# Uncrewed vessel driven by waves, wind and sun

**Who and why**
- Ocean research groups want months of measurements where a crewed ship costs too much.
- We build single craft to order. Each customer brings different instruments, and repairs are made on a quay with hand tools.

**Product**
- An uncrewed surface vessel that takes its thrust from waves and a wing sail, with solar panels for its electrics.

**Targets**
- Ten craft a year.
- 12 kg of instruments, mostly under water, held by M8 bolts.
- Months unattended in water 10 m deep or more. Station kept within 100 m and track within 50 m, in 6 m waves and 30 knots of wind.
- The sail trims in that wind and withstands 30 m/s square on it.
- Three days without sun, with instruments and steering running. Six hours under power in a flat calm.
- 25.9 V nominal supply.
- Whatever tows the hull takes a 10 kN proof load.
- Floats with the hull holed.
- At most 125 kg without instruments. Nothing we carry is longer than 3.2 m or wider than 1.2 m.
- Lifted by one crane hook.

**Must fit**
- A weather station, which needs clear air above the sail, and two antennas. All have the marine 1"-14 thread (25.4 mm).

**Safety**
- Someone alongside can stop every drive without opening anything.
- The craft can still be found when its main power is dead.

**Cost**
- Middle of the market. Cost matters, but a craft lost at sea costs the customer more.

**Maker**
- A small machining and fabrication shop. It has no composite lay-up, and tooling must pay at ten craft a year.

## Design

**Where the thrust comes from**

A short hull rides up and down with the surface, and so does the water beside it. Foils need water that moves differently from the hull. In a 20 m wave, the motion at 0.5 m depth is still e^(−2π·0.5/20) = 85% of that at the surface, so foils fixed under the keel would feel only about 15% of the heave. At 5.3 m it is 19%, and they feel most of it. So I hang a separate foil carrier, the sub, on a 5 m umbilical. It reaches about 5.5 m below the keel, inside the 10 m of water. The price is a second unit with a cable and three pins that never stop moving.

The sub carries six pairs of foils, 160 mm in chord and 240 mm apart. Each pair pivots 28 mm behind its nose, 12 mm ahead of the quarter chord, so the water feathers it without a motor. A slot lets the trailing edge rise 20°. Downward a spring resists, with relief to 90° if a wave jerks the sub. The spring pulls 7 + 1.6 × 27 = 50 N at rest, on a lever of 11.3 mm. That gives 0.57 N m against the foils' weight in water.

The foils are hollow 6063 extrusions with 2 mm outer walls. One die serves 120 pieces a year, and the shaft bores are extruded undersize and reamed. Printed nylon tips close them. The spine is two 4 mm plates of 316 stainless, 30 mm apart, laser-cut and bolted through spacers.

**Ten kilonewtons through a plastic hull**

A line that goes slack and then snatches sets the strength. 10 kN is about ten times the craft's weight (97 × 9.81 = 950 N). Two 5 mm stainless ropes of 14 kN each carry it, pressed into a faired TPU jacket beside the cable. Pins of 16 mm let the ends swing ±60°, and a toggle adds roll. The worst pin is the one through the toggle's 25 mm eye, which bends at 5,000 × (17 − 6.25) / 399 = 135 MPa. The 8 mm fork base bends at 5,000 × 30 / 1,056 = 142 MPa across its cable hole. The proof stress of 316 is about 205 MPa.

A pull that slants 30° fore or aft would bend a bare 4 mm fork cheek at 2,500 × 40 / 224 = 446 MPa. So two 5 mm braces are welded outside each cheek, close beside the pin. They alone carry the bend into the base at 2,500 × 40 / 1,815 = 55 MPa, and between them the cheek bends at about 1,250 × 10.9 / 85 = 160 MPa.

From the fork, the legs of the lifting hoop run up through the hull inside steel spacers, so no nut clamps plastic. Each spacer is bonded into a pillar over 132 mm, which gives 5,000 / (π × 16 × 132) = 0.75 MPa in the adhesive. The pillars are bonded to two bulkheads. I accept glue in the main load path, but every craft must be pulled to proof load before delivery.

**The float**

Laminate is excluded. A welded hull with about 4 m² of 2 mm aluminium weighs 22 kg, and its round bow and sunk bays mean many seams. The same area in 3 mm ASA weighs 13 kg and comes off two plugs, which suits ten a year. Thermoforming asks for draft and generous radii: 5° and 12 mm in the bays, a 26 mm rail. Hull and deck meet on a bonded seam over an inner lap. The screws along the deck's edges go into aluminium strips bonded underneath.

I don't trust a 2.4 m plastic seam to keep batteries dry for months. The bays may get wet and drain through duckbill valves. The batteries and main electronics sit in three formed ABS tubs with 4 mm aluminium lids. Each lid lands hard, so its groove alone sets the O-ring's squeeze: (3 − 2.3) / 3 = 23%. Every lead plugs in outside its box.

Poured foam fills the bottom. 3.4 kg at 32 kg/m³ is 106 litres, and the sealed boxes add about 20. Together they lift about 129 kg, against 109 kg of craft and instruments.

**Holding the sail without spending power**

The wing has 0.38 m². At 30 m/s square on, it takes about 280 N, 250 mm behind its axis: 70 N m. At 30 knots that falls to 19 N m. A plain geared motor would need current or a brake to hold this for months. A single-start worm with a lead angle of 4.8° locks itself. The 71:1 gearmotor gives 3 N m rated and 6 N m peak. Through 40:1 at 30% efficiency, that is about 35 N m and 72 N m at the sail, at 8° a second. No cable enters the wing, so it can turn endlessly and feather in any wind.

The 30 mm stainless shaft runs in two 7206 bearings 101 mm apart. The side force bends it by 280 × 0.41 = 115 N m where it steps down to 25 mm under the wing, or 75 MPa. The wing has formed ASA skins over three ribs and a 38 × 2 mm aluminium spar. The spar sees 280 × 317 / 1,934 = 46 MPa where it leaves its socket. A fin under the stern resists side force close to where the sail makes it.

**Steering and calms**

The sub tows the float, so the rudder belongs on the sub. At 1.5 m/s and hard over, the blade takes about 36 N, some 32 mm behind its stock: 1.2 N m. The servo gives 1.5 N m rated and 6.5 N m peak. It stands in a turned acetal housing behind two pressure-type lip seals. A bought 150 W ducted thruster pushes 40 N in calms, tilted 14° to aim close under the umbilical's pin.

**Power and leads**

Two packs hold 2 × 25.9 × 25 = 1,295 Wh. The listed instruments draw about 5.5 W, and I allow 10 W for control and steering. That is 83 hours in the dark. With the thruster at full power it is 7.8 hours. The panels total 155 W. Four good hours at 70% bring 434 Wh a day against 372 Wh used, so winter or the sail's shadow can turn the balance negative, which must be worked out for each customer's waters.

The umbilical cable has a slack loop at each end and wet-mate plugs. Mast leads run down inside the tubes to a deck box. A magnetic stop switch there drops the relay that feeds all three drives.

**Building and servicing**

Bulkheads and pillars go into the hull first, then the foam, then the deck, and last the tubes that pass through both shells. The sail drive is built on the bench and lowered into its well. The sub is bolted up separately and pinned on. In service, six screws free the wing, one pin, one plug and two cable ties free the sub, and the panels lift aside on looped leads to reach the boxes. Hand tools do all this; the sail drive, with its pressed bearings, is swapped whole. The sub's zinc anodes are changed between missions.

**Check against the brief**

- Ten a year: not shown until the tooling is priced. Tooling is forming plugs, extrusion dies, foam formers and drill jigs.
- 12 kg on M8 bolts: met. Two rails on the sub have eight positions each. They offer no power or data, so instruments there bring their own batteries.
- Months at sea, station and track: to be tested. At a 5 s wave period the foil springs see half a million cycles a month, and their life is unproven. Their stress range, and the foils' thrust against drag, must be worked out first.
- Sail at 30 knots: met, 19 N m against 35 N m rated. At 30 m/s: 70 N m against 72 N m peak, which rests on an estimated efficiency. The worm should hold even if the motor can't turn the wing. To be tested, together with the float's heel in that wind, which I haven't worked out: its righting moment must exceed about 280 × 0.7 = 200 N m, taken from the wing's middle down to the fin's.
- Six hours of calm: met on estimated loads, 7.8 hours. Three days dark: 3.5 days from full packs, but converter losses above 14% would use up that margin. To be tested.
- 25.9 V: met by both packs.
- 10 kN: met in the steel by calculation for a pull straight down; the bonds are to be tested. Missed for a slanting pull: the braces keep the fork's cheeks from folding, but the pull enters 70 mm below the roll pin. At 30° fore or aft that adds 5,000 × 70 = 350 N m, and one cheek's bore bears 4,330 + 350,000 / 34 = 14,600 N, or 228 MPa on 16 × 4 mm. Before release the fork needs thicker cheeks round a stronger pin, and all parts from the umbilical's upper pin, where the pull enters, up through the hoop's legs to the pillars, the bulkheads and their bonds, must be sized for the same slant, also abeam, where the two legs stand in line. The model doesn't have these changes yet: it still shows the 4 mm cheeks and the 16 mm pin, and the other parts as sized for a pull straight down.
- Afloat when holed: met by calculation, but with only about 6 kg to spare at the heavier mass below. To be tested by flooding.
- Mass: met, 97 kg estimated. Plastic shells and metal foils may bring it to about 111 kg, still inside 125 kg.
- Size: met. 2.80 m long with the sail pointing aft, and 1.05 m wide over the foils. The 5 m umbilical is carried coiled.
- One hook: not shown yet. It needs a bridle from the hoop to the two stern rails, because the hoop stands ahead of the centre of weight. The model has none; its legs and the rails' welds must be sized.
- Mounts: met by three 1"-14 heads. Clear air: the station's sensing gap lies only about 50 mm above the sail's tip, so its readings with the wind from astern are to be tested.
- Stop from outside: met for the three motors. Foils and locked sail still push; whether they must stop too is to be asked of the customer.
- Findable without main power: met by a beacon with its own backup cell. How long that lasts must be settled with its supplier.
- Water depth: met. The sub reaches 5.6 m down, and a 6 m wave's trough leaves about 7 m.
- Cost: not costed; parts and hours must be priced before release.

Two weak spots remain. The bay floors lie slightly below the waterline, so a stuck valve lets water stand round the boxes. And nothing stops the umbilical from twisting; I can only detect it by comparing the compasses above and below. Both stay open: each drain needs a second valve, and the umbilical a swivel with slip rings. Neither is drawn yet.

design.py (build123d, millimetres) builds the pieces and their assembly, and ends with product, the parts list, where each made piece names the folder of its shop programs. Its other words: bodies: what moves as one, the first standing still; joins: how the copies of a body hold; joints: a tree, each at 0 in the pose drawn; stops: copies that meet at the end of a range; couples: gears, screws, belts and cables; springs: their two ends; cables: drawn only; order: each copy with the way it comes from, and how far; show: about six seconds of the product at work; stands: false if it is held, hung or bolted down; yearly: how many are made in a year; spec: the ratings, loads, sizes and flows of such a product; drives: what moves each axis; tools: tool points with their payload; balances: it walks, flies, swims or balances. Part 1 of 5:

FILE: design.py
"""Wave, wind and solar driven uncrewed surface vessel: float with wing sail, umbilical and foil sub."""

import functools
import math

from build123d import *


# ---- Hull and deck: x from the transom to the bow, y to port, z from the deck's top ----
LENGTH, BEAM = 2400, 630
BOW_X = LENGTH - BEAM / 2
SHELL = 3
SEAM_Z, RAIL_R, RAIL_DRAFT = -28, 26, 3
TRANSOM_DRAFT, TRANSOM_R = 3, 12
KEEL_Z = -200
KEEL_HALF, BOTTOM_YS, FLARE = 70, (125, 185), 5
TRANSOM_Z = -80
TRANSOM_SECTION = (TRANSOM_Z, -66, -48, 1, 16, 1)  # z of the keel and at BOTTOM_YS, deadrise at the bilge, its radius, height of the side
MID_SECTION = (KEEL_Z, -197, -187, 20, 110, 50)
RAMP_X, FULL_X = 390, 490  # the keel runs straight down to the first and is level from the second
RAMP_SLOPE = (TRANSOM_Z - KEEL_Z) * 2 / (RAMP_X + FULL_X)
BAY_DRAFT, BAY_CORNER, BAY_FLOOR_R, BAY_LIP_R = 5, 25, 12, 12
BAY_DEPTH, WELL_DEPTH = 125, 60
DRIVE_WELL = (74, 345, 196, 79)  # floor from, to, width, depth
AFT_BAY, FORE_BAY = (445, 1215, 410, BAY_DEPTH), (1570, 2010, 410, BAY_DEPTH)
MAST_WELL = (1361, 1503, 420, WELL_DEPTH)
BAYS = (DRIVE_WELL, AFT_BAY, MAST_WELL, FORE_BAY)
CONDUIT_D, CONDUIT_BORE, CONDUIT_WALL, CONDUIT_Z = 20, 20.1, 1.5, -36
STERN_CONDUIT, MID_CONDUIT, FORE_CONDUIT = (345, 441), (1219, 1363), (1501, 1566)  # from, to
STERN_CONDUIT_Y, MID_CONDUIT_YS, FORE_CONDUIT_Y = -56, (-70, 42, 130), 130
DRAINS = [(795, 0), (1620, 0), (262, 55)]  # the bays are wet: what comes aboard leaves by non-return valves as the float lifts
DRAIN_L, DRAIN_VALVE_L = -KEEL_Z - BAY_DEPTH, 20
LAP_Z, LAP_KNEE_Z, LAP_T, BOW_LAPS = (-48, -14), -21, 3, 5  # a strap inside the seam locates the deck and is bonded to both shells
CORNER_LAP_L, CORNER_LAP_IN = 170, (10, 13, 10)  # its stern corners: inner faces from the transom and the side, their radius
CORNER_LAP_LEVELS = [(-36, 3, 11), (SEAM_Z, 0, 9.5), (LAP_KNEE_Z, 0, 10), (LAP_Z[1], 0, 11)]  # z, how far the bilge falls in at the transom, corner radius
SMALL_GLAND_HOLE, BOW_GLAND_Y, BOW_GLAND_Z = 12.2, 68, -55
STRIP_Y, STRIP_W, STRIP_T, STRIP_X = 270, 12, 12, (14, 2090)  # hard points under the deck's edges
DECK_THREAD = 7  # blind, so that no screw opens the hull
CORE_X, CORE_TOP = 40, -72  # the foam floats the whole craft if the hull is holed
VENT, LID_VENT_AT = (17, 6.5, 10), (0, 120)  # across flats, height, thread

# ---- Solar panels ----
PANEL_W, TRAY_T, LAMINATE_W, LAMINATE_T, LAMINATE_MARGIN = 558, 2, 522, 3, 5
SHORT_PANEL, LONG_PANEL = 342, 598
SHORT_PANEL_X, LONG_PANEL_XS = 463, (936, 1794)
SHORT_PANEL_SCREWS, LONG_PANEL_SCREWS = (-155, 0, 155), (-280, -95, 95, 280)
TRAY_BAR = 22
TRAY_ROW = (LAMINATE_W - TRAY_BAR) / 3
BEARER, BEARER_WALL = (300, 20), 1.5  # on the lids, under the trays' long bars: length, side
LEAD_BOX, SHORT_LEAD_BOX_X, LONG_LEAD_BOX_X = (50, 30, 12), 110, -170  # under the laminate

# ---- Mast plate, lifting hoop and anchor ----
HOOP_X, HOOP_SPAN, HOOP_D, HOOP_TOP, HOOP_END = 1432, 94, 12, 166, -228
HOOP_BAR_Z, HOOP_BAR = 86, (6, 14)
HOOP_COLLAR, HOOP_THREAD = (24, 12), 26
WELD_CHAMFER = 3
MAST_PLATE, MAST_PLATE_SCREW_X = (116, 564, 6), 35
PILLAR_W, PILLAR_TOP, TRUNK = 40, -65, (0, 42)  # a bead of adhesive fills the gap to the well's floor; the trunk takes the umbilical cable
BULKHEAD_T, BULKHEAD_HOLE, BULKHEAD_HOLE_YS, BULKHEAD_HOLE_Z = 6, 60, (-200, -100, 100, 200), -125  # the foam keys through the holes
HOOP_SPACER_D, HOOP_SPACER_SEAT = 16, 16.1  # steel from the mast plate to the fork, so that the nuts clamp no plastic
CABLE_BUSH = (13, 5, 6)
LEAD_DROP, CLIP, CLIPS = 22, (14, 10, 5), [(0, -30), (17, -30)]  # the masts' leads run under the plate, in clips: foot, width, bore
FORK_BASE, FORK_DROP, FORK_CHEEK_W, FORK_NOSE_R = (124, 116, 8), 48, 84, 24
FORK_BRACE, FORK_BRACE_Y, FORK_BRACE_FOOT = (38, 8, 5), 18.5, -10  # width at the base and the foot, thickness; beside the roll pin, with room for a socket; the foot's height over the pin

# ---- Masts, bow post and deck box ----
MAST_D, MAST_WALL = 25, 3
MAIN_MAST_Y, MAIN_MAST_TOP, SHORT_MAST_Y, SHORT_MAST_TOP = 78, 818, 176, 416
FOOT_D, FOOT_T, FOOT_SOCKET, FOOT_PCD, SPIGOT_L, MAST_BORE = 52, 5, (30, 36), 40, 40, 10
MAST_Z = MAST_PLATE[2] + FOOT_T
MOUNT_D, MOUNT_PITCH, MOUNT_L, MOUNT_COLLAR = 25.4, 25.4 / 14, 20, (28, 4)  # 1"-14 UNS marine antenna mount
MOUNT_SCREW_DROP = 11
FLAG_T, FLAG_TOP, FLAG_HOIST, FLAG_ANGLE = 0.5, 812, 104, -32
FLAG_WRAP, BAND_W, BAND_T, BAND_DROPS = 60, 8, 0.5, (20, FLAG_HOIST)  # the hoist is sewn to two bands over this angle
FLAG_FOLDS = [(30, 30, -40), (14, 30, 75), (14, 30, -70), (28, None, 0)]  # straight, then radius and angle of a fold
FLAG_DROOP = (40, 6)  # of the upper and the lower edge at the fly
POST_AT, POST_D, POST_WALL, POST_SEAM_Z, POST_TOP = (2232, 66), 68, 4, 104, 154
POST_FLANGE_D, POST_FLANGE_T, POST_PCD, POST_COLLAR, POST_SPIGOT = 96, 6, 83, 22, 15
POST_CAP_D, POST_CAP_H, POST_CAP_R = 72, 58, 8
LENS_WALL, LENS_SPIGOT, HEAD_SPIGOT = 3, 8, 12  # the cap is the strobe's opal lens
BEACON, BEACON_LAMP, POST_SEAL_ROOM = (48, 145), (34, 196), (56.4, 2.3)  # the post lifts off the beacon, which stands on the deck
HANDLE_X, HANDLE_SPAN, HANDLE_D, HANDLE_TOP, HANDLE_R, HANDLE_END = 2296, 104, 10, 38, 20, -30
HANDLE_COLLAR, HANDLE_THREAD = (20, 3), 18
BOW_PAD_T = 12
DECK_BOX_AT, DECK_BOX, DECK_BOX_R, DECK_BOX_WALL = (1293, 47), (110, 272, 86), 11, 3
DECK_BOX_SCREW_YS, DECK_BOX_SCREW_Z, DECK_BASE_T = (-72, -12), 11, 20
DECK_SLOT_YS, DECK_SLOT = (-104, -89, -74, -59), (10, 56)  # cable slots in the fore face
KEY_SLOT_X, KEY_SLOT = 30, (9, 4, 76)  # in the starboard end: width at the foot and the top, height

# ---- Fin, in the keel ramp's frame ----
FIN_X, FIN_T = 230, 10
FIN_OUTLINE = [(-160, 0), (-150, -235), (20, -235), (165, 0)]
FIN_CORNERS, FIN_EDGE_R = (60, 150), 4
FIN_ANGLE, FIN_ANGLE_L, FIN_BOLT_XS, FIN_SCREW_XS, FIN_GAUGE = (30, 3), 280, (-100, -55, 55, 100), (-125, 30, 125), 18
FIN_PAD, FIN_THREAD = (274, 60, 15), 7.5
FIN_ANODE = (28, 12)

# ---- Dry boxes, from the middle of the tub's underside ----
BOX_XS = (600, 990, 1830)  # aft, control, fore
TUB, TUB_WALL, TUB_DRAFT, TUB_CORNER, TUB_FLOOR_R, TUB_LIP_R = (250, 270, 100), 3, 4, 22, 8, 4
LID, LID_T, RING_T, RING_BAND, RING_CORNER = (310, 330), 4, 5, 18, 34
LID_TRACK, LID_GROOVE, LID_CORD = (279, 299, 36.5), (3.9, 2.3), 3  # the O-ring's middle line; width and depth of its groove
FOAM_T, PAD_T = 3, 2  # the packs' pads, free and squeezed
LID_SCREWS = [(x * (LID[0] - RING_BAND) / 6, y * (LID[1] - RING_BAND) / 6) for x in (-3, -1, 1, 3) for y in (-3, -1, 1, 3) if 3 in (abs(x), abs(y))]
BOX_POSTS, BOX_POST_D = [(x, y) for x in (-100, 100) for y in (-180, 180)], 25
BOX_LIFT, RING_Z = 0.5, TUB[2] - TUB_WALL - RING_T  # a box hangs clear of the bay's floor
BOX_POST_H = BOX_LIFT + RING_Z
PORT_HOLE, PORT_Z, PORT_SEAT = 16.5, 60, 1.3  # every lead is plugged in outside its box; a soft washer seals on the formed wall
BATTERY_PORTS = [(1, -70), (1, -25), (1, 25)]  # end and y
CONTROL_PORTS = [(1, -70), (1, TRUNK[1]), (1, 100), (-1, -100), (-1, 100)]  # masts, umbilical, fore pack, sail, aft pack
WET_CONNECTOR = (21, 5, 12, (15.5, 40))  # across flats, hexagon, thread, body with its plug
GLAND_WASHER, SMALL_GLAND_WASHER, GLAND_SEAT = (22, 16, 1.5), (17, 12, 1.5), 1.2  # squeezed by a fifth
CHASSIS = (226, 246, 5)
BATTERY, BATTERY_X = (150, 196, 78), -27
STRAP_XS, STRAP_W, STRAP_T, STRAP_R, STRAP_FOOT, STRAP_SCREW_Y = (BATTERY_X - 45, BATTERY_X + 45), 25, 1.5, 2, 122, 114
MODULE, MODULE_X, MODULE_EAR_T, MODULE_SCREW_Y = (46, 56, 22), 78, 1.5, 34
TRACKER_YS, CONTROL_MODULE_YS = (-55, 55), (-82, 0, 82)
BOARD, BOARD_T, BOARD_X, BOARD_YS, BOARD_LIFT = (130, 100), 1.6, -28, (-60, 60), 12
POWER_PLUGS = {"aft pack": (-46, 22), "fore pack": (46, 22), "umbilical": (40, -30), "link": (-2, -40), "main switch": (54, -8)}
CONTROL_PLUGS = {"link": (-2, 40), "sail motor": (-42, 6), "sail sensor": (-42, -26), "masts": (26, -10), "modem": (44, -36), "inertial unit": (54, 16), "radio": (40, 38)}
SOCKET_H = 6
BOARD_HOLES = [(x * (BOARD[0] / 2 - 5), y * (BOARD[1] / 2 - 5)) for x in (-1, 1) for y in (-1, 1)]

# ---- Stern frame ----
FRAME_XS, FRAME_TUBE, FRAME_WALL, FRAME_TUBE_L = (24, 268), 12, 1.5, 590
FRAME_SLEEVE = (8, 6, 11)  # takes the screw's force past the tube's hollow
GRID_W, GRID_T, GRID_BAR, GRID_EDGE, GRID_BAR_YS, GRID_CROSS_X = 516, 2.5, 14, 20, (-166, -83, 0, 83, 166), 130
GRID_HOLE, GRID_RING = 92, 120
GRAB_SPAN, GRAB_D, GRAB_TOP, GRAB_R, GRAB_END = 200, 10, 48, 16, 7
GRAB_HOLE = GRAB_D + 0.3
GUARD_TUBE, GUARD_L, GUARD_Z, GUARD_POST_Y = 15, 340, 52, 83

# ---- Sail drive, from the sail's axis at deck level ----
SAIL_X, SAIL_ANGLE = 150, -27
STERN_PLATE = (276, 570, 4)
CASE_X, CASE_W, CASE_RIM, CASE_CORNER = (-66, 138), 176, 12, 9
CASE_TOP, CASE_FLOOR, CASE_BOTTOM, CASE_BOSS = -0.8, -63, -76, (72, -55)
CASE_WALL, CASE_FLANGE_Z, CASE_GASKET_T = 6, -16, 1  # the gasket is squeezed by a fifth
CASE_VENT_Y = -20
CASE_SCREWS = [*((x, y * (CASE_W - CASE_RIM) / 2) for x in (-40, 10, 60, 100) for y in (-1, 1)), *((x, y) for x in (CASE_X[0] + CASE_RIM / 2, CASE_X[1] - CASE_RIM / 2) for y in (-30, 30))]
CASE_DOWELS = [(-15, -(CASE_W - CASE_RIM) / 2), (80, (CASE_W - CASE_RIM) / 2)]
MAIN_BEARING, LOWER_BEARING_Z, UPPER_BEARING_Z = (30, 62, 16), -69, 32  # 7206
SHAFT_COLLAR, SHAFT_COLLAR_Z, HUB_D, HUB_Z = 36, -14, 25, (68, 96)
MAIN_SEAT = MAIN_BEARING[1] - 0.02  # N7
JOURNAL = 0.01  # k5, over a bearing's bore
ANVIL_WAY, END_CAP = 46, (50, 5)  # a press's anvil backs inner ring and shaft through the floor; a sealing cap then shuts it
KEY, WHEEL_KEY, HUB_KEY = (8, 7, 4), (-48, 32), (70, 22)  # DIN 6885 keys: width, height, depth in the shaft; from, length
SHAFT_SEAL, SEAL_TRACK = (30, 40, 7), 0.1  # a seal's track lies so much under the journal, so that a bearing passes it untouched
WORM_MODULE, WHEEL_TEETH, WORM_PD, WORM_Z, WHEEL_W = 2, 40, 24, -39, 20
WHEEL_HORNS = 1.4  # modules over the pitch circle, beside the throat
WORM_X, WORM_LEAD = (WORM_MODULE * WHEEL_TEETH + WORM_PD) / 2, math.pi * WORM_MODULE
WORM_ANGLE = math.degrees(math.atan(WORM_MODULE / WORM_PD))  # under 5 degrees: the worm locks itself
WORM_L, WORM_PLAY, WORM_NECK, WORM_END = 36, 0.3, 16, 72
WORM_BEARING, WORM_SHIM = (12, 28, 8), (27.8, 20, 0.5)  # two 7001 face to face, shimmed free of play
WORM_PILOT = (10, 9)  # leads each bearing on
WORM_SEAT = WORM_BEARING[1] - 0.02  # N7
BLOCK_Y, BLOCK_T, BLOCK_HALF, BLOCK_TOP, BLOCK_SCREW_X, MOTOR_WEB = 33, 22, 24, -22, 19, 5
BLOCK_DOWEL_X, BLOCK_DOWEL_DEPTH, BLOCK_GROOVE = 8, 7.5, (5.2, 3)  # the blocks slide into mesh on dowels, which take the worm's thrust
SPUR_TEETH, SPUR_W, SPUR_HUB, SPUR_BORE, SPUR_Y = 44, 8, (18, 8), 8, 56  # module 1
BACKLASH = 0.1
MOTOR_X, MOTOR_D, MOTOR_L, MOTOR_PCD, MOTOR_PILOT = WORM_X + SPUR_TEETH, 36, 95, 28, 22
SENSOR_TEETH, POT_TEETH, SENSOR_W = 96, 24, 6  # module 1
POT_Y, POT_Z, POT_HUB, POT_SHAFT, POT_HOLE = -(SENSOR_TEETH + POT_TEETH) / 2, -33, (18, 8), 6, 10.2
BRACKET_T, BRACKET_W, BRACKET_R, BRACKET_XS, BRACKET_SCREWS = 2, 26, 2, (-42, -17, 14), [(-33, -6), (-33, 6)]
SLEEVE_D, SLEEVE_TOP, SLEEVE_FLANGE, SLEEVE_PCD, SLEEVE_PILOT, SLEEVE_BORE = 80, 54, (100, 8), 64, 48, 40
SHIM = (61.8, 50, 0.5)  # chosen to take the play out of the two bearings
GLAND_T, GLAND_PCD, GLAND_NECK = 8, 71, (52, 66)
FLANGE_D, FLANGE_Z, FLANGE_RECESS, FLANGE_BOSS, FLANGE_PCD = 146, (58, 78), 96, 44, 124
HUB_WASHER = (36, 3)
FLANGE_SCREW_ANGLES = (55, 90, 125, 235, 260, 305)  # beside the wing, where a key reaches them; the odd one lets it go on one way only

# ---- Wing sail, from the axis at the level of its foot; the trailing edge lies toward -x ----
SAIL_Z, SAIL_H, SKIN, SAIL_THICKNESS = 112, 734, 2, 0.15
SAIL_LEAD, SAIL_TRAIL = (37, -13), (-556, -518)  # at the foot and the tip
SAIL_HEEL_X, SAIL_KNEE_Z, SAIL_TRAIL_R, SAIL_EDGE_R, SAIL_DRAFT = -255, 160, 5, 4.5, 3
BOND_LINE = 0.15
SPAR_X, SPAR_D, SPAR_WALL, SPAR_Z = -46, 38, 2, (-8, 530)
RIB_T, RIB_ZS, RIB_TAILS = 6, (0, 262, 520), (-235, -480, -460)
SAIL_FOOT_T, PEDESTAL_D, SOCKET, SOCKET_R, SOCKET_TOP, SPAR_PIN_Z = 7, 52, 50, 14, 50, 30

# ---- Umbilical, from a pin ----
UMBILICAL_L, SWING = 5000, 60
PIN_D, PIN_HEAD, PIN_FLATS, EYE_BUSH_D = 16, (24, 5), 19, 22
TOGGLE_L, TOGGLE_GAP, TOGGLE_EYE, TOGGLE_CHEEK_W = 70, 26, (25, 16, 44), 108  # roll pin to pitch pin and to the cheeks; the eye's thickness, top and foot
END_W, END_T, END_L, END_SCREW_ZS = 44, 14, 120, (71, 102)
ROPE_D, ROPE_X, FERRULE, FERRULE_Z = 5, 9, (11, 25), 34
JACKET_T, JACKET_NOSE, JACKET_TAIL, JACKET_CABLE, JACKET_GAP = 12, 15, -42, (-28, 8.5), 85  # its ends are bolted into the terminations
ROPE_BORE, ROPE_SLIT, CABLE_SLIT = 5.1, 4, 5  # ropes and cable are pressed in from the side
LEAF, LEAF_T = (36, 10, 190), 3  # bend stiffeners: width at the root and the tip, length

# ---- Sub, from the middle of the foil row ----
SPINE_GAP, SPINE_T, SPINE_X, SPINE_Z = 30, 4, (-865, 760), (-62, 48)
SPINE_Y = SPINE_GAP / 2 + SPINE_T
SPINE_WINDOW, SPINE_WINDOW_X = (88, 66, 15), -110  # behind each pivot
LUG_X, LUG_Z = -48, 100  # over the centre of the sub's weight in water
SPACER_D, SPACER_BORE = 12, 7
FOIL_XS = [600 - 240 * k for k in range(6)]
FOIL_CHORD, FOIL_THICKNESS, FOIL_L, FOIL_TIP_L, FOIL_WALL, FOIL_ROOT_Y = 160, 0.12, 400, 102, 2, SPINE_Y + 2.7
FOIL_NOSE = 28  # the pivot lies well ahead of the centre of lift at a quarter of the chord, so that the water feathers the foil
FOIL_VOIDS = [(8.5, 21), (-38.5, -8.5), (-80, -51.5), (-108, -82.2)]
FOIL_FIT, FOIL_CORE = 0.1, -0.4  # of the bores over their shafts, as reamed and as extruded
TIP_PEG_L, TIP_PEG_PLAY, TIP_PEG_RELIEF = 20, 0.3, 0.8  # the aft peg is so much narrower along the chord, where it takes up the scatter of the bores' distance
FOIL_UP, FOIL_DOWN = 20, 90  # of the trailing edge
PIVOT_D, PIVOT_L, PIVOT_SCREW_Y, LIMIT_D, LIMIT_L, LIMIT_SCREW_Y, LIMIT_R = 12, 270, 115, 8, 170, 70, 45
BUSH_D, BUSH_L, BUSH_FLANGE = 16, 8, (24, 2)
SPRING_D, SPRING_WIRE, SPRING_HOOK, SPRING_FREE, SPRING_RATE = 26, 2.8, 20, 118, 1.6  # lengths are taken inside the hooks
HOOK_SLEEVE = (16, LIMIT_D + 0.3, SPINE_GAP - 1)  # the limit shaft turns in it, so that nothing rubs on the hook
SPRING_ANCHOR, SPRING_RISE = 172, 33  # behind and above the pivot, so that the spring carries the foils' weight in water
SPRING_WAY = Vector(LIMIT_R - SPRING_ANCHOR, 0, SPRING_RISE)
SPRING_L = SPRING_WAY.length + (HOOK_SLEEVE[0] + SPACER_D) / 2
SPINE_CABLE, TIE, TIE_X = (11, 44), (4.8, 1.2), -90  # y and z of the umbilical cable; a tie's width and thickness, and its place behind a pivot
RAIL, RAIL_X, RAIL_Z = (1040, 50, 4), 120, -265  # ballast and payload mount
FORE_STRUT = [(675, SPINE_Z[1]), (790, SPINE_Z[1]), (790, -130), (650, RAIL_Z - 25), (540, RAIL_Z - 25), (540, RAIL_Z + 25), (590, RAIL_Z + 25), (700, -105), (675, SPINE_Z[0])]
AFT_STRUT = [(-550, -66), (-455, -66), (-335, RAIL_Z + 25), (-300, RAIL_Z + 25), (-300, RAIL_Z - 25), (-405, RAIL_Z - 25)]
STRUT_EDGE_R = 6
FORE_STRUT_BOLTS, AFT_STRUT_BOLTS = [(700, 25), (738, 25), (720, -40)], [(-515, -85), (-480, -85), (-478, -120)]
FORE_RAIL_BOLTS, AFT_RAIL_BOLTS = [(560, RAIL_Z), (615, RAIL_Z)], [(-375, RAIL_Z), (-320, RAIL_Z)]
ANODE, ANODE_BOLT_XS, PAYLOAD_XS = (120, 40, 16), (RAIL_X - 40, RAIL_X + 40), [RAIL_X + s * x for s in (-1, 1) for x in (120, 200, 280, 360)]
PYLON, PYLON_AT, PYLON_TOP, PYLON_SCREW_X, PYLON_BOLT_X = (64, 46), (-775, -48), 18, 23, 10  # from the middle between its bolts
THRUSTER_TILT = 14  # aims the thrust close under the umbilical's pin
PYLON_BOLTS = [tuple(Vector(PYLON_AT) + Vector(s * PYLON_BOLT_X, 0).rotate(Axis.Z, THRUSTER_TILT))[:2] for s in (-1, 1)]
DUCT, THRUSTER_PAD = (100, 84, 70), 55  # outside, inside, length; the pad's height over the axis

# ---- Rudder module, from the middle of the housing's underside ----
RUDDER_X, RUDDER_TRAVEL, TAIL_T, TAIL_BOLTS, TAIL_PCD = -920, 35, 20, [(-805, 0), (-850, 0)], 72
POD_D, POD_BORE, POD_H, POD_FLOOR, POD_NOSE, POD_PCD = 100, 80, 162, 18, (48, 63), 90  # with room over the board for plugs and slack
POD_PASSAGE, POD_CAP_T, POD_CAP_PLUG, POD_GLAND_X = 21, 8, 12, 20
COMPASS, COMPASS_Y, COMPASS_SCREW_X = (28, 16, 7), 24, 10  # under the cap
STOCK_D, STOCK_Z, STOCK_COLLAR, STOCK_TONGUE, STOCK_PIN_ZS = 12, (-178, 28), (15, -40), (6, 10), (-100, -160)
STOCK_END, STOCK_BEARINGS = (10, -68), ((12, 24, 6), (12, 28, 8))  # thinner where the seals pass its holes; 6901 over 6001
LIP_SEAL, STOCK_SHIM, SEAL_RING_T, SEAL_RING_PCD = (12, 30, 7), (29.8, 22, 1), 2, 39  # the seals' open sides face the sea
COUPLER_D, COUPLER_Z, HORN_PCD, STOP_PIN_Z = 24, (19, 40), 14, 34
SERVO, SERVO_Z, SERVO_X, SERVO_SCREWS = (40, 20, 38), 46, 10, [(x, y) for x in (-14, 34) for y in (-5, 5)]
SERVO_PLATE_Z, SERVO_PLATE_T, SERVO_PILLAR, SERVO_PILLAR_R, SERVO_PILLAR_ANGLES = 52, 3, (8, 5), 30, (50, 130, 230, 310)  # the pillars are the hard stops
NODE_D, NODE_LIFT, NODE_HOLES = 76, 35, [(0, 32), (0, -32), (-32, 0)]
NODE_PLUGS = {"umbilical": (POD_GLAND_X, 0), "thruster": (-POD_GLAND_X, 0), "servo": (14, -24), "compass": (0, 24)}
BLADE_PIN_HOLE = 4.3
BLADE_CHORD, BLADE_H, BLADE_NOSE, BLADE_THICKNESS, BLADE_Z = 210, 130, 52, 0.15, -70  # NACA 0015

SUB_Z = RAIL[1] / 2 - RAIL_Z
DECK_Z = SUB_Z + LUG_Z + UMBILICAL_L + TOGGLE_L + FORK_DROP - KEEL_Z

# ---- Standard parts ----
PITCH = {3: 0.5, 4: 0.7, 5: 0.8, 6: 1, 8: 1.25, 10: 1.5, 12: 1.75}
CLEAR = {3: 3.4, 4: 4.5, 5: 5.5, 6: 6.6, 8: 9, 10: 11, 12: 13}
CAP_HEAD = {3: (5.5, 2.5), 4: (7, 3), 5: (8.5, 4), 6: (10, 5), 8: (13, 6)}  # across, key
BUTTON_HEAD = {3: (5.7, 1.65, 2), 4: (7.6, 2.2, 2.5), 5: (9.5, 2.75, 3), 6: (10.5, 3.3, 4), 8: (14, 4.4, 5)}  # across, high, key
NUT = {6: (10, 5.2, 7), 10: (17, 8.4, 11.4), 12: (18, 10.8, 14.4)}  # across flats, height, height with the insert
UP, DOWN = (Align.CENTER, Align.CENTER, Align.MIN), (Align.CENTER, Align.CENTER, Align.MAX)
X, Y, Z = Vector(1, 0, 0), Vector(0, 1, 0), Vector(0, 0, 1)


def facing(at, way):
    """A place whose z points that way."""
    return Location(Plane(at, z_dir=way))


def polar(r, angle):
    return r * math.cos(math.radians(angle)), r * math.sin(math.radians(angle))


def circle_of(pcd, count, start=0):
    return [polar(pcd / 2, start + 360 * k / count) for k in range(count)]


def level(points, z):
    return [Pos(x, y, z) for x, y in points]


def holes(places, d, depth):
    """Holes that go in against each place's z."""
    with Locations(*places):
        Cylinder(d / 2, depth, align=DOWN, mode=Mode.SUBTRACT)


def tapped(places, d, depth):
    """Blind threads, drilled three pitches deeper."""
    holes(places, d, depth)
    holes(places, d - PITCH[d], depth + 3 * PITCH[d])


def turned(*corners):
    """Revolves a section of (diameter, z) corners about Z; a third number chamfers that corner."""
    points, outline = [Vector(c[0] / 2, c[1]) for c in corners], []
    for k, (corner, p) in enumerate(zip(corners, points)):
        beside = (points[k - 1], points[(k + 1) % len(points)])
        outline += [p + (q - p).normalized() * corner[2] for q in beside] if len(corner) > 2 else [p]
    revolve(Plane.XZ * Face(Wire.make_polygon(outline)), Axis.Z)


def groove(d, root, z, width):
    """The corners of an O-ring groove about z, going up."""
    return (d, z - width / 2), (root, z - width / 2), (root, z + width / 2), (d, z + width / 2)


def naca(chord, thickness, s, tail=0.0):
    """Half the thickness of a four-digit section at the share s of its chord, thickened toward a blunt tail."""
    return 5 * thickness * chord * (0.2969 * math.sqrt(s) - 0.126 * s - 0.3516 * s**2 + 0.2843 * s**3 - 0.1036 * s**4) + tail * s


def aerofoil(nose, chord, thickness, tail, inset=0.0):
    """A section with its nose at x = nose and a round tail of that radius toward -x, less inset all round."""
    body, turns = chord - tail, [k / 14 for k in range(-14, 15)]
    skin = lambda u: Vector(nose - body * u * u, math.copysign(naca(body, thickness, u * u, tail), u))
    heading = lambda u: (skin(u + 0.001) - skin(u - 0.001)).normalized()
    points = [skin(u) + Z.cross(heading(u)) * inset for u in turns]
    side = Edge.make_spline(points, parameters=turns)
    return Face(Wire([side, Edge.make_tangent_arc(points[-1], side.tangent_at(1), points[0])]))


def gear_outline(module, teeth, addendum=1):
    """Involute teeth of 20 degrees, the first on +x."""
    pitch = module * teeth / 2
    base, tip, root = pitch * math.cos(math.radians(20)), pitch + addendum * module, pitch - 1.25 * module
    involute = lambda r: math.degrees(math.tan(a := math.acos(min(base / r, 1))) - a)
    half = lambda r: 90 / teeth - math.degrees(BACKLASH / 2 / pitch) + involute(pitch) - involute(r)
    flank, foot, edges = (pitch - module, pitch, tip), half(pitch - module) + math.degrees(0.25 * module / root), []
    for k in range(teeth):
        at = lambda r, angle: Vector(*polar(r, 360 * k / teeth + angle))
        for s in (-1, 1):
            edges += [Edge.make_line(at(root, s * foot), at(flank[0], s * half(flank[0]))), Edge.make_three_point_arc(*(at(r, s * half(r)) for r in flank))]
        edges += [Edge.make_three_point_arc(at(tip, -half(tip)), at(tip, 0), at(tip, half(tip))), Edge.make_line(at(root, foot), at(root, 360 / teeth - foot))]
    return Face(Wire(edges))


def keyway_reach(bore):
    return bore / 2 + KEY[1] - KEY[2] + 0.3


def keyway(bore, z0, z1):
    """DIN 6885 keyway of a hub, on +x."""
    reach = keyway_reach(bore)
    with Locations((reach / 2, 0, z0)):
        Box(reach, KEY[0], z1 - z0, align=UP, mode=Mode.SUBTRACT)


# ======== Float ========


def hull_section(x, inset):
    """The hull's section at x, carried on above the seam; inset is measured square to the skin."""
    slope = RAMP_SLOPE * min(max((FULL_X - x) / (FULL_X - RAMP_X), 0), 1)
    drop = RAMP_SLOPE * x if x <= RAMP_X else RAMP_SLOPE * RAMP_X + (RAMP_SLOPE + slope) / 2 * (x - RAMP_X)
    keel, *bottom, rise, r, side = (a + (b - a) * drop / (TRANSOM_Z - KEEL_Z) for a, b in zip(TRANSOM_SECTION, MID_SECTION))
    up, out = Vector(*polar(1, 90 - FLARE)), Vector(*polar(1, -FLARE))
    centre = Vector(BEAM / 2, SEAM_Z) - up * side - out * r
    start, middle, end = (centre + Vector(*polar(r - inset, a)) for a in (rise - 90, (rise - 90 - FLARE) / 2, -FLARE))
    ends = [X, Vector(*polar(1, rise))]
    floor = Edge.make_spline([Vector(KEEL_HALF, keel), *(Vector(p) for p in zip(BOTTOM_YS, bottom)), centre + Vector(*polar(r, rise - 90))], ends)
    shares = [k / 8 for k in range(9)]
    points = [floor.position_at(s) + Z.cross(floor.tangent_at(s)) * inset * math.hypot(1, slope * (1 - s)) for s in shares]
    top = end + up * ((-10 - end.Y) / up.Y)
    port = [Edge.make_spline(points, [v * floor.length for v in ends], parameters=shares, scale=False), Edge.make_three_point_arc(start, middle, end), Edge.make_line(end, top)]
    across = [Edge.make_line(p, Vector(-p.X, p.Y)) for p in (points[0], top)]
    return Plane.YZ.offset(x) * Face(Wire([*port, *across, *(e.mirror(Plane.YZ) for e in port)]))


def bow(section):
    """Turns the port half of a section at the shoulder round the bow."""
    revolve(section.split(Plane.XZ, Keep.BOTTOM), Axis((BOW_X, 0, 0), -Z), 180)


def transom(part, lean, inset, ease=0):
    """Cuts the stern off with its draft and rounds the edge."""
    normal = Vector(1, 0, lean * math.tan(math.radians(TRANSOM_DRAFT))).normalized()
    split(bisect_by=Plane(Vector(0, 0, SEAM_Z) + normal * inset, z_dir=normal))
    edges = part.faces().sort_by(Axis.X)[0].edges().sort_by(Axis.Z)
    fillet(edges[:-1] if lean > 0 else edges[1:], TRANSOM_R - inset + ease)


@functools.cache
def hull_body(inset):
    with BuildPart() as body:
        loft([hull_section(x, inset) for x in (-4, 100, 200, 300, RAMP_X)])
        loft([hull_section(RAMP_X + (FULL_X - RAMP_X) * k / 4, inset) for k in range(5)])
        extrude(hull_section(FULL_X, inset), BOW_X - FULL_X, X)
        bow(Pos(BOW_X - FULL_X, 0, 0) * hull_section(FULL_X, inset))
        transom(body, 1, inset)
    return body.part


RAMP = Pos(FIN_X, 0, TRANSOM_Z - RAMP_SLOPE * FIN_X) * Rot(0, math.degrees(math.atan(RAMP_SLOPE)), 0)
FIN_SCREWS = [(x * s, s * (FIN_T / 2 + FIN_GAUGE)) for s in (1, -1) for x in FIN_SCREW_XS]
HOOP_LEGS = [(-HOOP_SPAN / 2, 0), (HOOP_SPAN / 2, 0)]
PILLARS, TRUNK_AT = [(HOOP_X + x, y) for x, y in HOOP_LEGS], (HOOP_X + TRUNK[0], TRUNK[1])
DRAIN_TOPS = [Pos(x, y, -room[3]) for (x, y), room in zip(DRAINS, (AFT_BAY, FORE_BAY, DRIVE_WELL))]
TRUNK_TOP, TRUNK_L = Pos(*TRUNK_AT, -WELL_DEPTH), -KEEL_Z - WELL_DEPTH
BULKHEAD_XS = [HOOP_X + s * (HOOP_SPAN - PILLAR_W - BULKHEAD_T) / 2 for s in (-1, 1)]


def make_hull():
    with BuildPart() as hull:
        add(hull_body(0))
        split(bisect_by=Plane.XY.offset(SEAM_Z), keep=Keep.BOTTOM)
        add(hull_body(SHELL), mode=Mode.SUBTRACT)
        holes(level(PILLARS, KEEL_Z + SHELL), HOOP_SPACER_SEAT, SHELL)
        holes([TRUNK_TOP, *DRAIN_TOPS], CONDUIT_BORE, -KEEL_Z)
        holes([RAMP * at for at in level(FIN_SCREWS, SHELL + 1)], CLEAR[6], SHELL + 2)
    return hull.part


def bay(start, end, width, depth, grow, ease=0):
    """The room of a bay, grown by a wall's thickness."""
    with BuildPart() as room:
        for z in (-depth - grow, 10):
            more = grow / math.cos(math.radians(BAY_DRAFT)) + (z + depth) * math.tan(math.radians(BAY_DRAFT))
            with BuildSketch(Plane.XY.offset(z)), Locations(((start + end) / 2, 0)):
                RectangleRounded(end - start + 2 * more, width + 2 * more, BAY_CORNER + more)
        loft(ruled=True)
        fillet(room.faces().sort_by(Axis.Z)[0].edges(), BAY_FLOOR_R + grow + ease)
    return room.part


RAIL_Y = BEAM / 2 - RAIL_R / math.cos(math.radians(RAIL_DRAFT)) + (SEAM_Z + RAIL_R) * math.tan(math.radians(RAIL_DRAFT))


def deck_section(inset):
    lean, flat, r = math.radians(RAIL_DRAFT), RAIL_Y, RAIL_R - inset
    side, foot = Vector(flat, -RAIL_R) + Vector(*polar(r, RAIL_DRAFT)), BEAM / 2 - inset / math.cos(lean)
    with BuildSketch(Plane.YZ.offset(BOW_X)) as section:
        with BuildLine():
            Line((-flat, -inset), (flat, -inset))
            RadiusArc((flat, -inset), side, r)
            Polyline(side, (foot, SEAM_Z), (-foot, SEAM_Z), (-side.X, side.Y))
            RadiusArc((-side.X, side.Y), (-flat, -inset), r)
        make_face()
    return section.face().moved(Location(Plane.YZ.offset(BOW_X)))


@functools.cache
def deck_crown(inset, ease=0):
    with BuildPart() as body:
        extrude(deck_section(inset), BOW_X + 10, -X)
        bow(deck_section(inset))
        transom(body, -1, inset, ease)
    return body.part


@functools.cache
def deck_body(inset, ease=0):
    """The deck's crown, and the solid block under it in which the bays lie; ease widens the rounds of bays and stern."""
    with BuildPart() as body:
        add(deck_crown(inset, ease / 2))
        with Locations(((DRIVE_WELL[0] + FORE_BAY[1]) / 2, 0, SEAM_Z)):
            Box(FORE_BAY[1] - DRIVE_WELL[0] + 60, MAST_WELL[2] + 60, BAY_DEPTH, align=DOWN)
        for room in BAYS:
            add(bay(*room, inset, ease), mode=Mode.SUBTRACT)
        top = body.faces().filter_by(Plane.XY).sort_by(Axis.Z)[-1]
        fillet([e for w in top.inner_wires() for e in w.edges()], BAY_LIP_R - inset + ease)
    return body.part


FRAME_SCREWS = [(x, s * STRIP_Y) for x in FRAME_XS for s in (-1, 1)]
PANEL_SCREW_XS = [*(SHORT_PANEL_X + x for x in SHORT_PANEL_SCREWS), *(c + x for c in LONG_PANEL_XS for x in LONG_PANEL_SCREWS)]
MAST_PLATE_SCREWS = [(x, s * STRIP_Y) for x in (-MAST_PLATE_SCREW_X, MAST_PLATE_SCREW_X) for s in (-1, 1)]
STRIP_SCREW_XS = [*FRAME_XS, *PANEL_SCREW_XS, HOOP_X - MAST_PLATE_SCREW_X, HOOP_X + MAST_PLATE_SCREW_X]
CONDUITS = [(STERN_CONDUIT, STERN_CONDUIT_Y, CONDUIT_Z), *((MID_CONDUIT, y, CONDUIT_Z) for y in MID_CONDUIT_YS), (FORE_CONDUIT, FORE_CONDUIT_Y, CONDUIT_Z)]
POST_SCREWS = [(POST_AT[0] + x, POST_AT[1] + y) for x, y in circle_of(POST_PCD, 4, 45)]
HANDLE_LEGS = [(HANDLE_X - HANDLE_SPAN / 2, 0), (HANDLE_X + HANDLE_SPAN / 2, 0)]
BOW_GLAND = facing((FORE_BAY[1] + (BOW_GLAND_Z + BAY_DEPTH) * math.tan(math.radians(BAY_DRAFT)), BOW_GLAND_Y, BOW_GLAND_Z), (-1, 0, math.tan(math.radians(BAY_DRAFT))))
HULL_VENT = Pos(0, -2 * BOW_GLAND_Y, 0) * BOW_GLAND


def make_deck():
    with BuildPart() as deck:
        add(deck_body(0))
        add(deck_body(SHELL), mode=Mode.SUBTRACT)
        holes(level([(x, s * STRIP_Y) for x in STRIP_SCREW_XS for s in (-1, 1)] + POST_SCREWS, 0), CLEAR[5], SHELL)
        holes(level(HANDLE_LEGS, 0), CLEAR[10], SHELL)
        holes(level([POST_AT], 0), CABLE_BUSH[0], SHELL)
        holes(level(PILLARS, -WELL_DEPTH), HOOP_SPACER_SEAT, SHELL)
        holes([TRUNK_TOP, *DRAIN_TOPS], CONDUIT_BORE, SHELL)
        for (start, end), y, z in CONDUITS:
            holes([facing((end, y, z), X)], CONDUIT_BORE, end - start)
        holes([at * Pos(0, 0, 1) for at in (BOW_GLAND, HULL_VENT)], SMALL_GLAND_HOLE, SHELL + 2)
    return deck.part


def inside_y(z):
    """The shells' inner face to port, near the seam."""
    if z > SEAM_Z:
        return RAIL_Y + math.sqrt((RAIL_R - SHELL) ** 2 - (z + RAIL_R) ** 2)
    return BEAM / 2 - SHELL / math.cos(math.radians(FLARE)) + (z - SEAM_Z) * math.tan(math.radians(FLARE))


def lap_section():
    """To port, as (y, z): it lies on the hull's side and follows the deck's rail in two chords."""
    foot, top = LAP_Z
    return Face(Wire.make_polygon([*((inside_y(z), z) for z in (foot, SEAM_Z, LAP_KNEE_Z, top)), *((inside_y(z) - LAP_T, z) for z in (top, foot))]))


def make_side_lap():
    """Along z, with x toward the side."""
    with BuildPart() as lap:
        extrude(lap_section(), (BOW_X - CORNER_LAP_L) / 2, Z, both=True)
    return lap.part


def make_bow_lap():
    with BuildPart() as lap:
        revolve(Rot(0, 0, -90 / BOW_LAPS) * (Plane.XZ * lap_section()), Axis.Z, 180 / BOW_LAPS)
    return lap.part


def make_port_lap():
    (aft, side, inner), lean = CORNER_LAP_IN, math.radians(TRANSOM_DRAFT)
    with BuildPart() as lap:
        for z, fall, r in CORNER_LAP_LEVELS:
            x, y = SHELL / math.cos(lean) + abs(z - SEAM_Z) * math.tan(lean), inside_y(z)
            with BuildSketch(Plane.XY.offset(z)) as plan:
                Polygon((x, 0), (CORNER_LAP_L, 0), (CORNER_LAP_L, y), (x, y - fall), align=None)
                fillet(plan.vertices().sort_by_distance((0, y))[0], r)
        loft(ruled=True)
        with BuildSketch(), Locations((aft, 0)):
            RectangleRounded(LENGTH, BEAM - 2 * side, inner, align=(Align.MIN, Align.CENTER))
        extrude(amount=LAP_Z[0], mode=Mode.SUBTRACT)
    return lap.part


def make_starboard_lap():
    return mirror(make_port_lap(), Plane.XZ)


def make_deck_strip():
    with BuildPart() as strip:
        with Locations((sum(STRIP_X) / 2, 0, 0)):
            Box(STRIP_X[1] - STRIP_X[0], STRIP_W, STRIP_T, align=DOWN)
        tapped([Pos(x, 0, 0) for x in STRIP_SCREW_XS], 5, DECK_THREAD)
    return strip.part


def make_bow_pad():
    with BuildPart() as pad:
        with BuildSketch() as outline:
            x, y = POST_AT
            Polygon((x - 50, -20), (HANDLE_LEGS[1][0] + 16, -20), (HANDLE_LEGS[1][0] + 16, 20), (x + 50, y + 50), (x - 50, y + 50), align=None)
            fillet(outline.vertices(), 10)
        extrude(amount=BOW_PAD_T)
        tapped(level(POST_SCREWS, BOW_PAD_T), 5, DECK_THREAD)
        holes(level(HANDLE_LEGS, BOW_PAD_T), CLEAR[10], BOW_PAD_T)
        holes(level([POST_AT], BOW_PAD_T), CABLE_BUSH[0], BOW_PAD_T)
    return pad.part


def tube(d, bore, length):
    with BuildPart() as piece:
        Cylinder(d / 2, length, align=UP)
        holes([Pos(0, 0, length)], bore, length)
    return piece.part


def conduit(span):
    return tube(CONDUIT_D, CONDUIT_D - 2 * CONDUIT_WALL, span[1] - span[0])


def make_stern_conduit():
    return conduit(STERN_CONDUIT)


def make_mid_conduit():
    return conduit(MID_CONDUIT)


def make_fore_conduit():
    return conduit(FORE_CONDUIT)


def make_pillar():
    height = PILLAR_TOP - KEEL_Z - SHELL
    with BuildPart() as pillar:
        Box(PILLAR_W, PILLAR_W, height, align=UP)
        holes([Pos(0, 0, height)], HOOP_SPACER_SEAT, height)
    return pillar.part


def bulkhead_outline():
    """As (y, z)."""
    with BuildSketch() as outline:
        add(Plane.YZ.offset(FULL_X).to_local_coords(hull_section(FULL_X, SHELL)))
        split(bisect_by=Plane.XZ.offset(-PILLAR_TOP))
        with Locations(*[(y, BULKHEAD_HOLE_Z) for y in BULKHEAD_HOLE_YS]):
            Circle(BULKHEAD_HOLE / 2, mode=Mode.SUBTRACT)
    return outline.face()


def make_bulkhead():
    """Two of them carry the umbilical's pull from the pillars into the bottom, the sides and the foam."""
    with BuildPart() as plate:
        extrude(bulkhead_outline(), BULKHEAD_T / 2, Z, both=True)
    return plate.part


def make_cable_trunk():
    return conduit((0, TRUNK_L))


def make_drain():
    return conduit((0, DRAIN_L))


def make_drain_valve():
    """The bill points down; it is drawn round"""
    d = CONDUIT_D - 2 * CONDUIT_WALL + 0.2
    with BuildPart() as valve:
        turned((0, 0), (3, 0), (d, DRAIN_VALVE_L - 8), (d, DRAIN_VALVE_L), (d - 3, DRAIN_VALVE_L), (d - 3, DRAIN_VALVE_L - 7), (0, 1))
    return valve.part


def make_foam_core():
    with BuildPart() as core:
        add(hull_body(SHELL))
        split(bisect_by=Plane.XY.offset(CORE_TOP), keep=Keep.BOTTOM)
        split(bisect_by=Plane.YZ.offset(CORE_X))
        for room in (DRIVE_WELL, AFT_BAY, FORE_BAY):
            add(bay(*room, SHELL), mode=Mode.SUBTRACT)
        holes([TRUNK_TOP, *DRAIN_TOPS], CONDUIT_BORE, -KEEL_Z)
        with Locations(*level(PILLARS, KEEL_Z)):
            Box(PILLAR_W, PILLAR_W, -KEEL_Z, align=UP, mode=Mode.SUBTRACT)
        for x in BULKHEAD_XS:
            add(Plane.YZ.offset(x) * make_bulkhead(), mode=Mode.SUBTRACT)
        with Locations(RAMP):
            Box(*FIN_PAD[:2], SHELL + FIN_PAD[2], align=UP, mode=Mode.SUBTRACT)
    return core.part


# ---- Fin ----


def make_fin():
    with BuildPart() as fin:
        with BuildSketch() as outline:
            Polygon(*FIN_OUTLINE, align=None)
            for corner, r in zip(FIN_OUTLINE[1:3], FIN_CORNERS):
                fillet(outline.vertices().sort_by_distance(corner)[0], r)
        extrude(amount=FIN_T / 2, both=True)
        fillet([e for e in fin.edges() if e.center().Y < -1 and abs(e.center().Z) > 1], FIN_EDGE_R)
        holes([Pos(x, -FIN_GAUGE, FIN_T / 2) for x in (0, *FIN_BOLT_XS)], CLEAR[6], FIN_T)
    return fin.part


def make_fin_angle():
    leg, wall = FIN_ANGLE
    with BuildPart() as angle:
        with BuildSketch(Plane.YZ):
            Polygon((0, 0), (leg, 0), (leg, wall), (wall, wall), (wall, leg), (0, leg), align=None)
        extrude(amount=FIN_ANGLE_L / 2, both=True)
        holes([Pos(-x, FIN_GAUGE, wall) for x in FIN_SCREW_XS], CLEAR[6], wall)
        holes([facing((x, wall, FIN_GAUGE), Y) for x in (0, *FIN_BOLT_XS)], CLEAR[6], wall)
    return angle.part


def make_fin_pad():
    with BuildPart() as pad:
        Box(*FIN_PAD, align=UP)
        tapped([facing((x, y, 0), -Z) for x, y in FIN_SCREWS], 6, FIN_THREAD)
    return pad.part


def make_fin_anode():
    d, t = FIN_ANODE
    with BuildPart() as anode:
        turned((CLEAR[6], 0), (d, 0), (d, t, 3), (CLEAR[6], t))
    return anode.part


# ---- Solar panels ----


def tray(length, screws, columns):
    """A frame with three rows of windows; the laminate's lead box hangs through the middle row."""
    pitch = ((length - TRAY_BAR - 2 * LAMINATE_MARGIN) / columns, TRAY_ROW)
    with BuildPart() as plate:
        with BuildSketch():
            RectangleRounded(length, PANEL_W, 4)
            with GridLocations(*pitch, columns, 3):
                RectangleRounded(pitch[0] - TRAY_BAR, pitch[1] - TRAY_BAR, 15, mode=Mode.SUBTRACT)
        extrude(amount=TRAY_T)
        holes([Pos(x, s * STRIP_Y, TRAY_T) for x in screws for s in (-1, 1)], CLEAR[5], TRAY_T)
    return plate.part


def make_short_tray():
    return tray(SHORT_PANEL, SHORT_PANEL_SCREWS, 2)


def make_long_tray():
    return tray(LONG_PANEL, LONG_PANEL_SCREWS, 3)


def laminate(length, lead_x):
    with BuildPart() as panel:
        Box(length - 2 * LAMINATE_MARGIN, LAMINATE_W, LAMINATE_T, align=UP)
        with Locations((lead_x, 0, 0)):
            Box(*LEAD_BOX, align=DOWN)
    return panel.part


# ---- Mast plate, hoop and anchor fork ----

MAST_YS = (MAIN_MAST_Y, SHORT_MAST_Y, -SHORT_MAST_Y)
FOOT_SCREWS = [(x, y + mast) for mast in MAST_YS for x, y in circle_of(FOOT_PCD, 4, 45)]


def make_mast_plate():
    with BuildPart() as plate:
        with BuildSketch():
            RectangleRounded(*MAST_PLATE[:2], 10)
            with Locations((0, -SHORT_MAST_Y / 2)):
                RectangleRounded(56, 90, 12, mode=Mode.SUBTRACT)
        extrude(amount=MAST_PLATE[2])
        top = MAST_PLATE[2]
        holes(level([*HOOP_LEGS, *((0, y) for y in MAST_YS)], top), CLEAR[12], top)
        holes(level(MAST_PLATE_SCREWS, top), CLEAR[5], top)
        holes(level(FOOT_SCREWS, top), 4, top)
    return plate.part


def make_cable_clip():
    """It hangs from its foot at z = 0."""
    foot, width, bore = CLIP
    with BuildPart() as clip:
        with BuildSketch(Plane.XZ):
            Rectangle(foot, 2, align=(Align.CENTER, Align.MAX))
            Rectangle(3, LEAD_DROP, align=(Align.CENTER, Align.MAX))
            with Locations((0, -LEAD_DROP)):
                Circle(bore / 2 + 1.5)
                Circle(bore / 2, mode=Mode.SUBTRACT)
        extrude(amount=width / 2, both=True)
    return clip.part


def staple(span, d, top, r, end):
    """A rod bent to a U, legs down to end."""
    half, crown = span / 2, top - d / 2
    with BuildPart() as rod:
        with BuildLine(Plane.XZ):
            Line((-half, end), (-half, crown - r))
            RadiusArc((-half, crown - r), (r - half, crown), r)
            if r < half:
                Line((r - half, crown), (half - r, crown))
            RadiusArc((half - r, crown), (half, crown - r), r)
            Line((half, crown - r), (half, end))
        with BuildSketch(Plane.XY.offset(end)), Locations((-half, 0)):
            Circle(d / 2)
        sweep()
    return rod.part


def make_lifting_hoop():
    return staple(HOOP_SPAN, HOOP_D, HOOP_TOP, HOOP_SPAN / 2, HOOP_END)


def make_hoop_bar():
    with BuildPart() as bar:
        Box(HOOP_SPAN - HOOP_D, *HOOP_BAR)
    return bar.part


def make_hoop_collar():
    """The weld lies in the chamfer, and is dressed flush."""
    (d, t), bore = HOOP_COLLAR, HOOP_D + 0.2
    with BuildPart() as collar:
        turned((bore, 0, WELD_CHAMFER), (d, 0), (d, t), (bore, t))
    return collar.part


def make_hoop_spacer():
    return tube(HOOP_SPACER_D, CLEAR[12], -KEEL_Z)

def make_fork_base():
    with BuildPart() as base:
        with BuildSketch():
            RectangleRounded(*FORK_BASE[:2], 15)
        extrude(amount=FORK_BASE[2])
        holes(level(HOOP_LEGS, FORK_BASE[2]), CLEAR[12], FORK_BASE[2])
        holes(level([TRUNK], FORK_BASE[2]), CONDUIT_D - 2 * CONDUIT_WALL, FORK_BASE[2])
    return base.part


def swing_stops(way):
    """Where the two spacers stand that a termination meets at the end of its swing; way is +1 if it points up."""
    along, aside = 30, (END_W + SPACER_D) / 2
    s, c = math.sin(math.radians(SWING)), math.cos(math.radians(SWING))
    return [(side * (along * s + aside * c), way * (along * c - aside * s)) for side in (-1, 1)]


def make_fork_cheek():
    """The toggle's cheeks meet its shoulders at the end of their swing."""
    top, shoulder = FORK_DROP - FORK_BASE[2], Vector(SPINE_Y, -TOGGLE_GAP).rotate(Axis.Z, SWING).Y
    with BuildPart() as cheek:
        with BuildSketch():
            Circle(FORK_NOSE_R)
            with Locations((0, shoulder)):
                Rectangle(FORK_CHEEK_W, top - shoulder, align=(Align.CENTER, Align.MIN))
        extrude(amount=SPINE_T)
        holes([Pos(0, 0, SPINE_T)], PIN_D, SPINE_T)
    return cheek.part


def make_fork_brace():
    """From a cheek's outer face along x, with the roll pin at y = 0; the cut corner clears the cheek's weld."""
    (wide, narrow, t), top = FORK_BRACE, FORK_DROP - FORK_BASE[2]
    with BuildPart() as brace:
        with BuildSketch():
            Polygon((0, FORK_BRACE_FOOT), (narrow, FORK_BRACE_FOOT), (wide, top - 8), (wide, top), (5, top), (0, top - 5), align=None)
        extrude(amount=t / 2, both=True)
    return brace.part


def make_toggle_eye():
    """The roll pin runs along x."""
    t, top, foot = TOGGLE_EYE
    with BuildPart() as eye:
        with Locations((0, 0, top)):
            Box(t, SPINE_GAP, top + foot, align=DOWN)
        holes([facing((t / 2, 0, 0), X)], EYE_BUSH_D, t)
    return eye.part


def make_toggle_cheek():
    top, half = TOGGLE_L - TOGGLE_GAP, TOGGLE_CHEEK_W / 2
    side = [(16, -24), (half, 0), (half, 16), (SPINE_Y + 8, top)]
    with BuildPart() as cheek:
        with BuildSketch() as outline:
            Polygon(*side, *[(-x, y) for x, y in side[::-1]], align=None)
            fillet(outline.vertices(), 10)
        extrude(amount=SPINE_T)
        holes([Pos(0, 0, SPINE_T)], PIN_D, SPINE_T)
        holes(level(swing_stops(-1), SPINE_T), CLEAR[6], SPINE_T)
    return cheek.part


# ---- Masts ----

SPIGOT_D = MAST_D - 2 * MAST_WALL - 0.1


def make_mast_foot():
    (d, top), bore = FOOT_SOCKET, MAST_D + 0.15
    with BuildPart() as foot:
        turned((MAST_BORE, 0, 0.5), (FOOT_D, 0, 0.5), (FOOT_D, FOOT_T, 0.5), (d, FOOT_T, 1), (d, top, 0.5), (bore, top, 0.5), (bore, FOOT_T), (MAST_BORE, FOOT_T))
        holes(level(circle_of(FOOT_PCD, 4, 45), FOOT_T), CLEAR[4], FOOT_T)
    return foot.part


def mount_screw(top, d):
    """Its place on the starboard side of a round of that diameter."""
    return facing((0, -d / 2, top - MOUNT_SCREW_DROP), -Y)


def mast(length):
    with BuildPart() as piece:
        add(tube(MAST_D, MAST_D - 2 * MAST_WALL, length))
        holes([mount_screw(length, MAST_D)], CLEAR[3], MAST_D / 2)
    return piece.part


def make_main_mast():
    return mast(MAIN_MAST_TOP - MAST_Z)


def make_short_mast():
    return mast(SHORT_MAST_TOP - MAST_Z)


MOUNT_RELIEF = (22.5, 4.15)


def make_head_mount():
    d, t = MOUNT_COLLAR
    with BuildPart() as mount:
        turned((MAST_BORE, -SPIGOT_L), (SPIGOT_D, -SPIGOT_L, 1), (SPIGOT_D, 0), (d, 0), (d, t), (MOUNT_RELIEF[0], t), (MOUNT_RELIEF[0], t + MOUNT_RELIEF[1]), (MOUNT_D, t + MOUNT_RELIEF[1]), (MOUNT_D, t + MOUNT_L, 1.2), (MAST_BORE, t + MOUNT_L))
        holes([mount_screw(0, SPIGOT_D)], 3, SPIGOT_D / 2)
    return mount.part


def make_weather_station():
    with BuildPart() as head:
        turned((0, 24), (MOUNT_D, 24), (MOUNT_D, 0), (33, 0), (38, 42), (62, 46), (63, 72, 1.5), (0, 72))
        with Locations(*level(circle_of(50, 4, 45), 72)):
            Cylinder(2.5, 12, align=UP)
        turned((0, 84), (66, 84, 1), (66, 90), (63, 92), (63, 118), (0, 118))
        fillet(head.edges().sort_by(Axis.Z)[-1], 7)
    return head.part


def make_antenna():
    with BuildPart() as head:
        with BuildSketch(Plane.XZ):
            with BuildLine():
                Polyline((0, 112), (0, 24), (MOUNT_D / 2, 24), (MOUNT_D / 2, 0), (14.5, 0), (14.5, 54), (20, 64), (40, 73), (42, 76), (42, 79), (41, 79), (41, 80), (42, 80), (42, 84))
                ThreePointArc((42, 84), (25, 104), (0, 112))
            make_face()
        revolve(axis=Axis.Z)
    return head.part


FLAG_R = MAST_D / 2 + BAND_T + FLAG_T / 2


def flag_path():
    """The cloth's middle line in plan, from the mast to the fly."""
    with BuildLine() as path:
        end = Line((0, FLAG_R), (FLAG_FOLDS[0][0], FLAG_R))
        for (_, r, angle), (straight, _, _) in zip(FLAG_FOLDS, FLAG_FOLDS[1:]):
            end = JernArc(end @ 1, end % 1, r + FLAG_T / 2, angle)
            end = Line(end @ 1, end @ 1 + (end % 1) * straight)
    return path.wire()


def make_flag():
    path, sections = flag_path(), []
    for k in range(41):
        s = k / 40
        top, foot = -FLAG_DROOP[0] * s, -FLAG_HOIST - FLAG_DROOP[1] * s
        p, n = path.position_at(s), Z.cross(path.tangent_at(s)) * FLAG_T / 2
        sections.append(Face(Wire.make_polygon([p + n + Z * top, p - n + Z * top, p - n + Z * foot, p + n + Z * foot])))
    with BuildPart() as flag:
        loft(sections)
        with BuildSketch(Plane.YZ), Locations((FLAG_R, -FLAG_HOIST / 2)):
            Rectangle(FLAG_T, FLAG_HOIST)
        revolve(axis=Axis.Z, revolution_arc=FLAG_WRAP)
    return flag.part


# ---- Bow post and handle ----

POST_BORE = POST_D - 2 * POST_WALL


def make_post_flange():
    top = POST_COLLAR + POST_SPIGOT
    with BuildPart() as flange:
        turned((POST_SEAL_ROOM[0], 0), (POST_FLANGE_D, 0, 0.5), (POST_FLANGE_D, POST_FLANGE_T, 0.5), (POST_D, POST_FLANGE_T), (POST_D, POST_COLLAR), (POST_BORE - 0.2, POST_COLLAR), (POST_BORE - 0.2, top, 1), (BEACON[0] + 0.6, top, 0.5), (BEACON[0] + 0.6, POST_SEAL_ROOM[1]), POST_SEAL_ROOM)
        holes(level(circle_of(POST_PCD, 4, 45), POST_FLANGE_T), CLEAR[5], POST_FLANGE_T)
    return flange.part


def make_bow_post():
    return tube(POST_D, POST_BORE, POST_SEAM_Z - POST_COLLAR)


def make_post_head():
    """Its shoulder holds the beacon down, and its top carries the lens."""
    top, shoulder, spigot = POST_TOP - POST_SEAM_Z, BEACON[1] + POST_SEAL_ROOM[1] - POST_SEAM_Z, POST_CAP_D - 2 * LENS_WALL - 0.2
    neck, bore = BEACON[0] - 8, BEACON[0] + 0.6
    with BuildPart() as head:
        turned((bore, -HEAD_SPIGOT, 1), (POST_BORE - 0.2, -HEAD_SPIGOT, 1), (POST_BORE - 0.2, 0), (POST_D, 0, 1), (POST_D, top), (spigot, top), (spigot, top + LENS_SPIGOT, 0.5), (neck, top + LENS_SPIGOT), (neck, shoulder), (bore, shoulder))
    return head.part


def make_post_cap():
    with BuildPart() as cap:
        Cylinder(POST_CAP_D / 2, POST_CAP_H, align=UP)
        fillet(cap.edges().sort_by(Axis.Z)[-1], POST_CAP_R)
        offset(amount=-LENS_WALL, openings=cap.faces().sort_by(Axis.Z)[0])
    return cap.part


def make_beacon():
    with BuildPart() as beacon:
        turned((0, 0), (BEACON[0], 0, 1), (*BEACON, 1), (BEACON_LAMP[0], BEACON[1]), (*BEACON_LAMP, 5), (0, BEACON_LAMP[1]))
    return beacon.part


def make_bow_handle():
    return staple(HANDLE_SPAN, HANDLE_D, HANDLE_TOP, HANDLE_R, HANDLE_END)
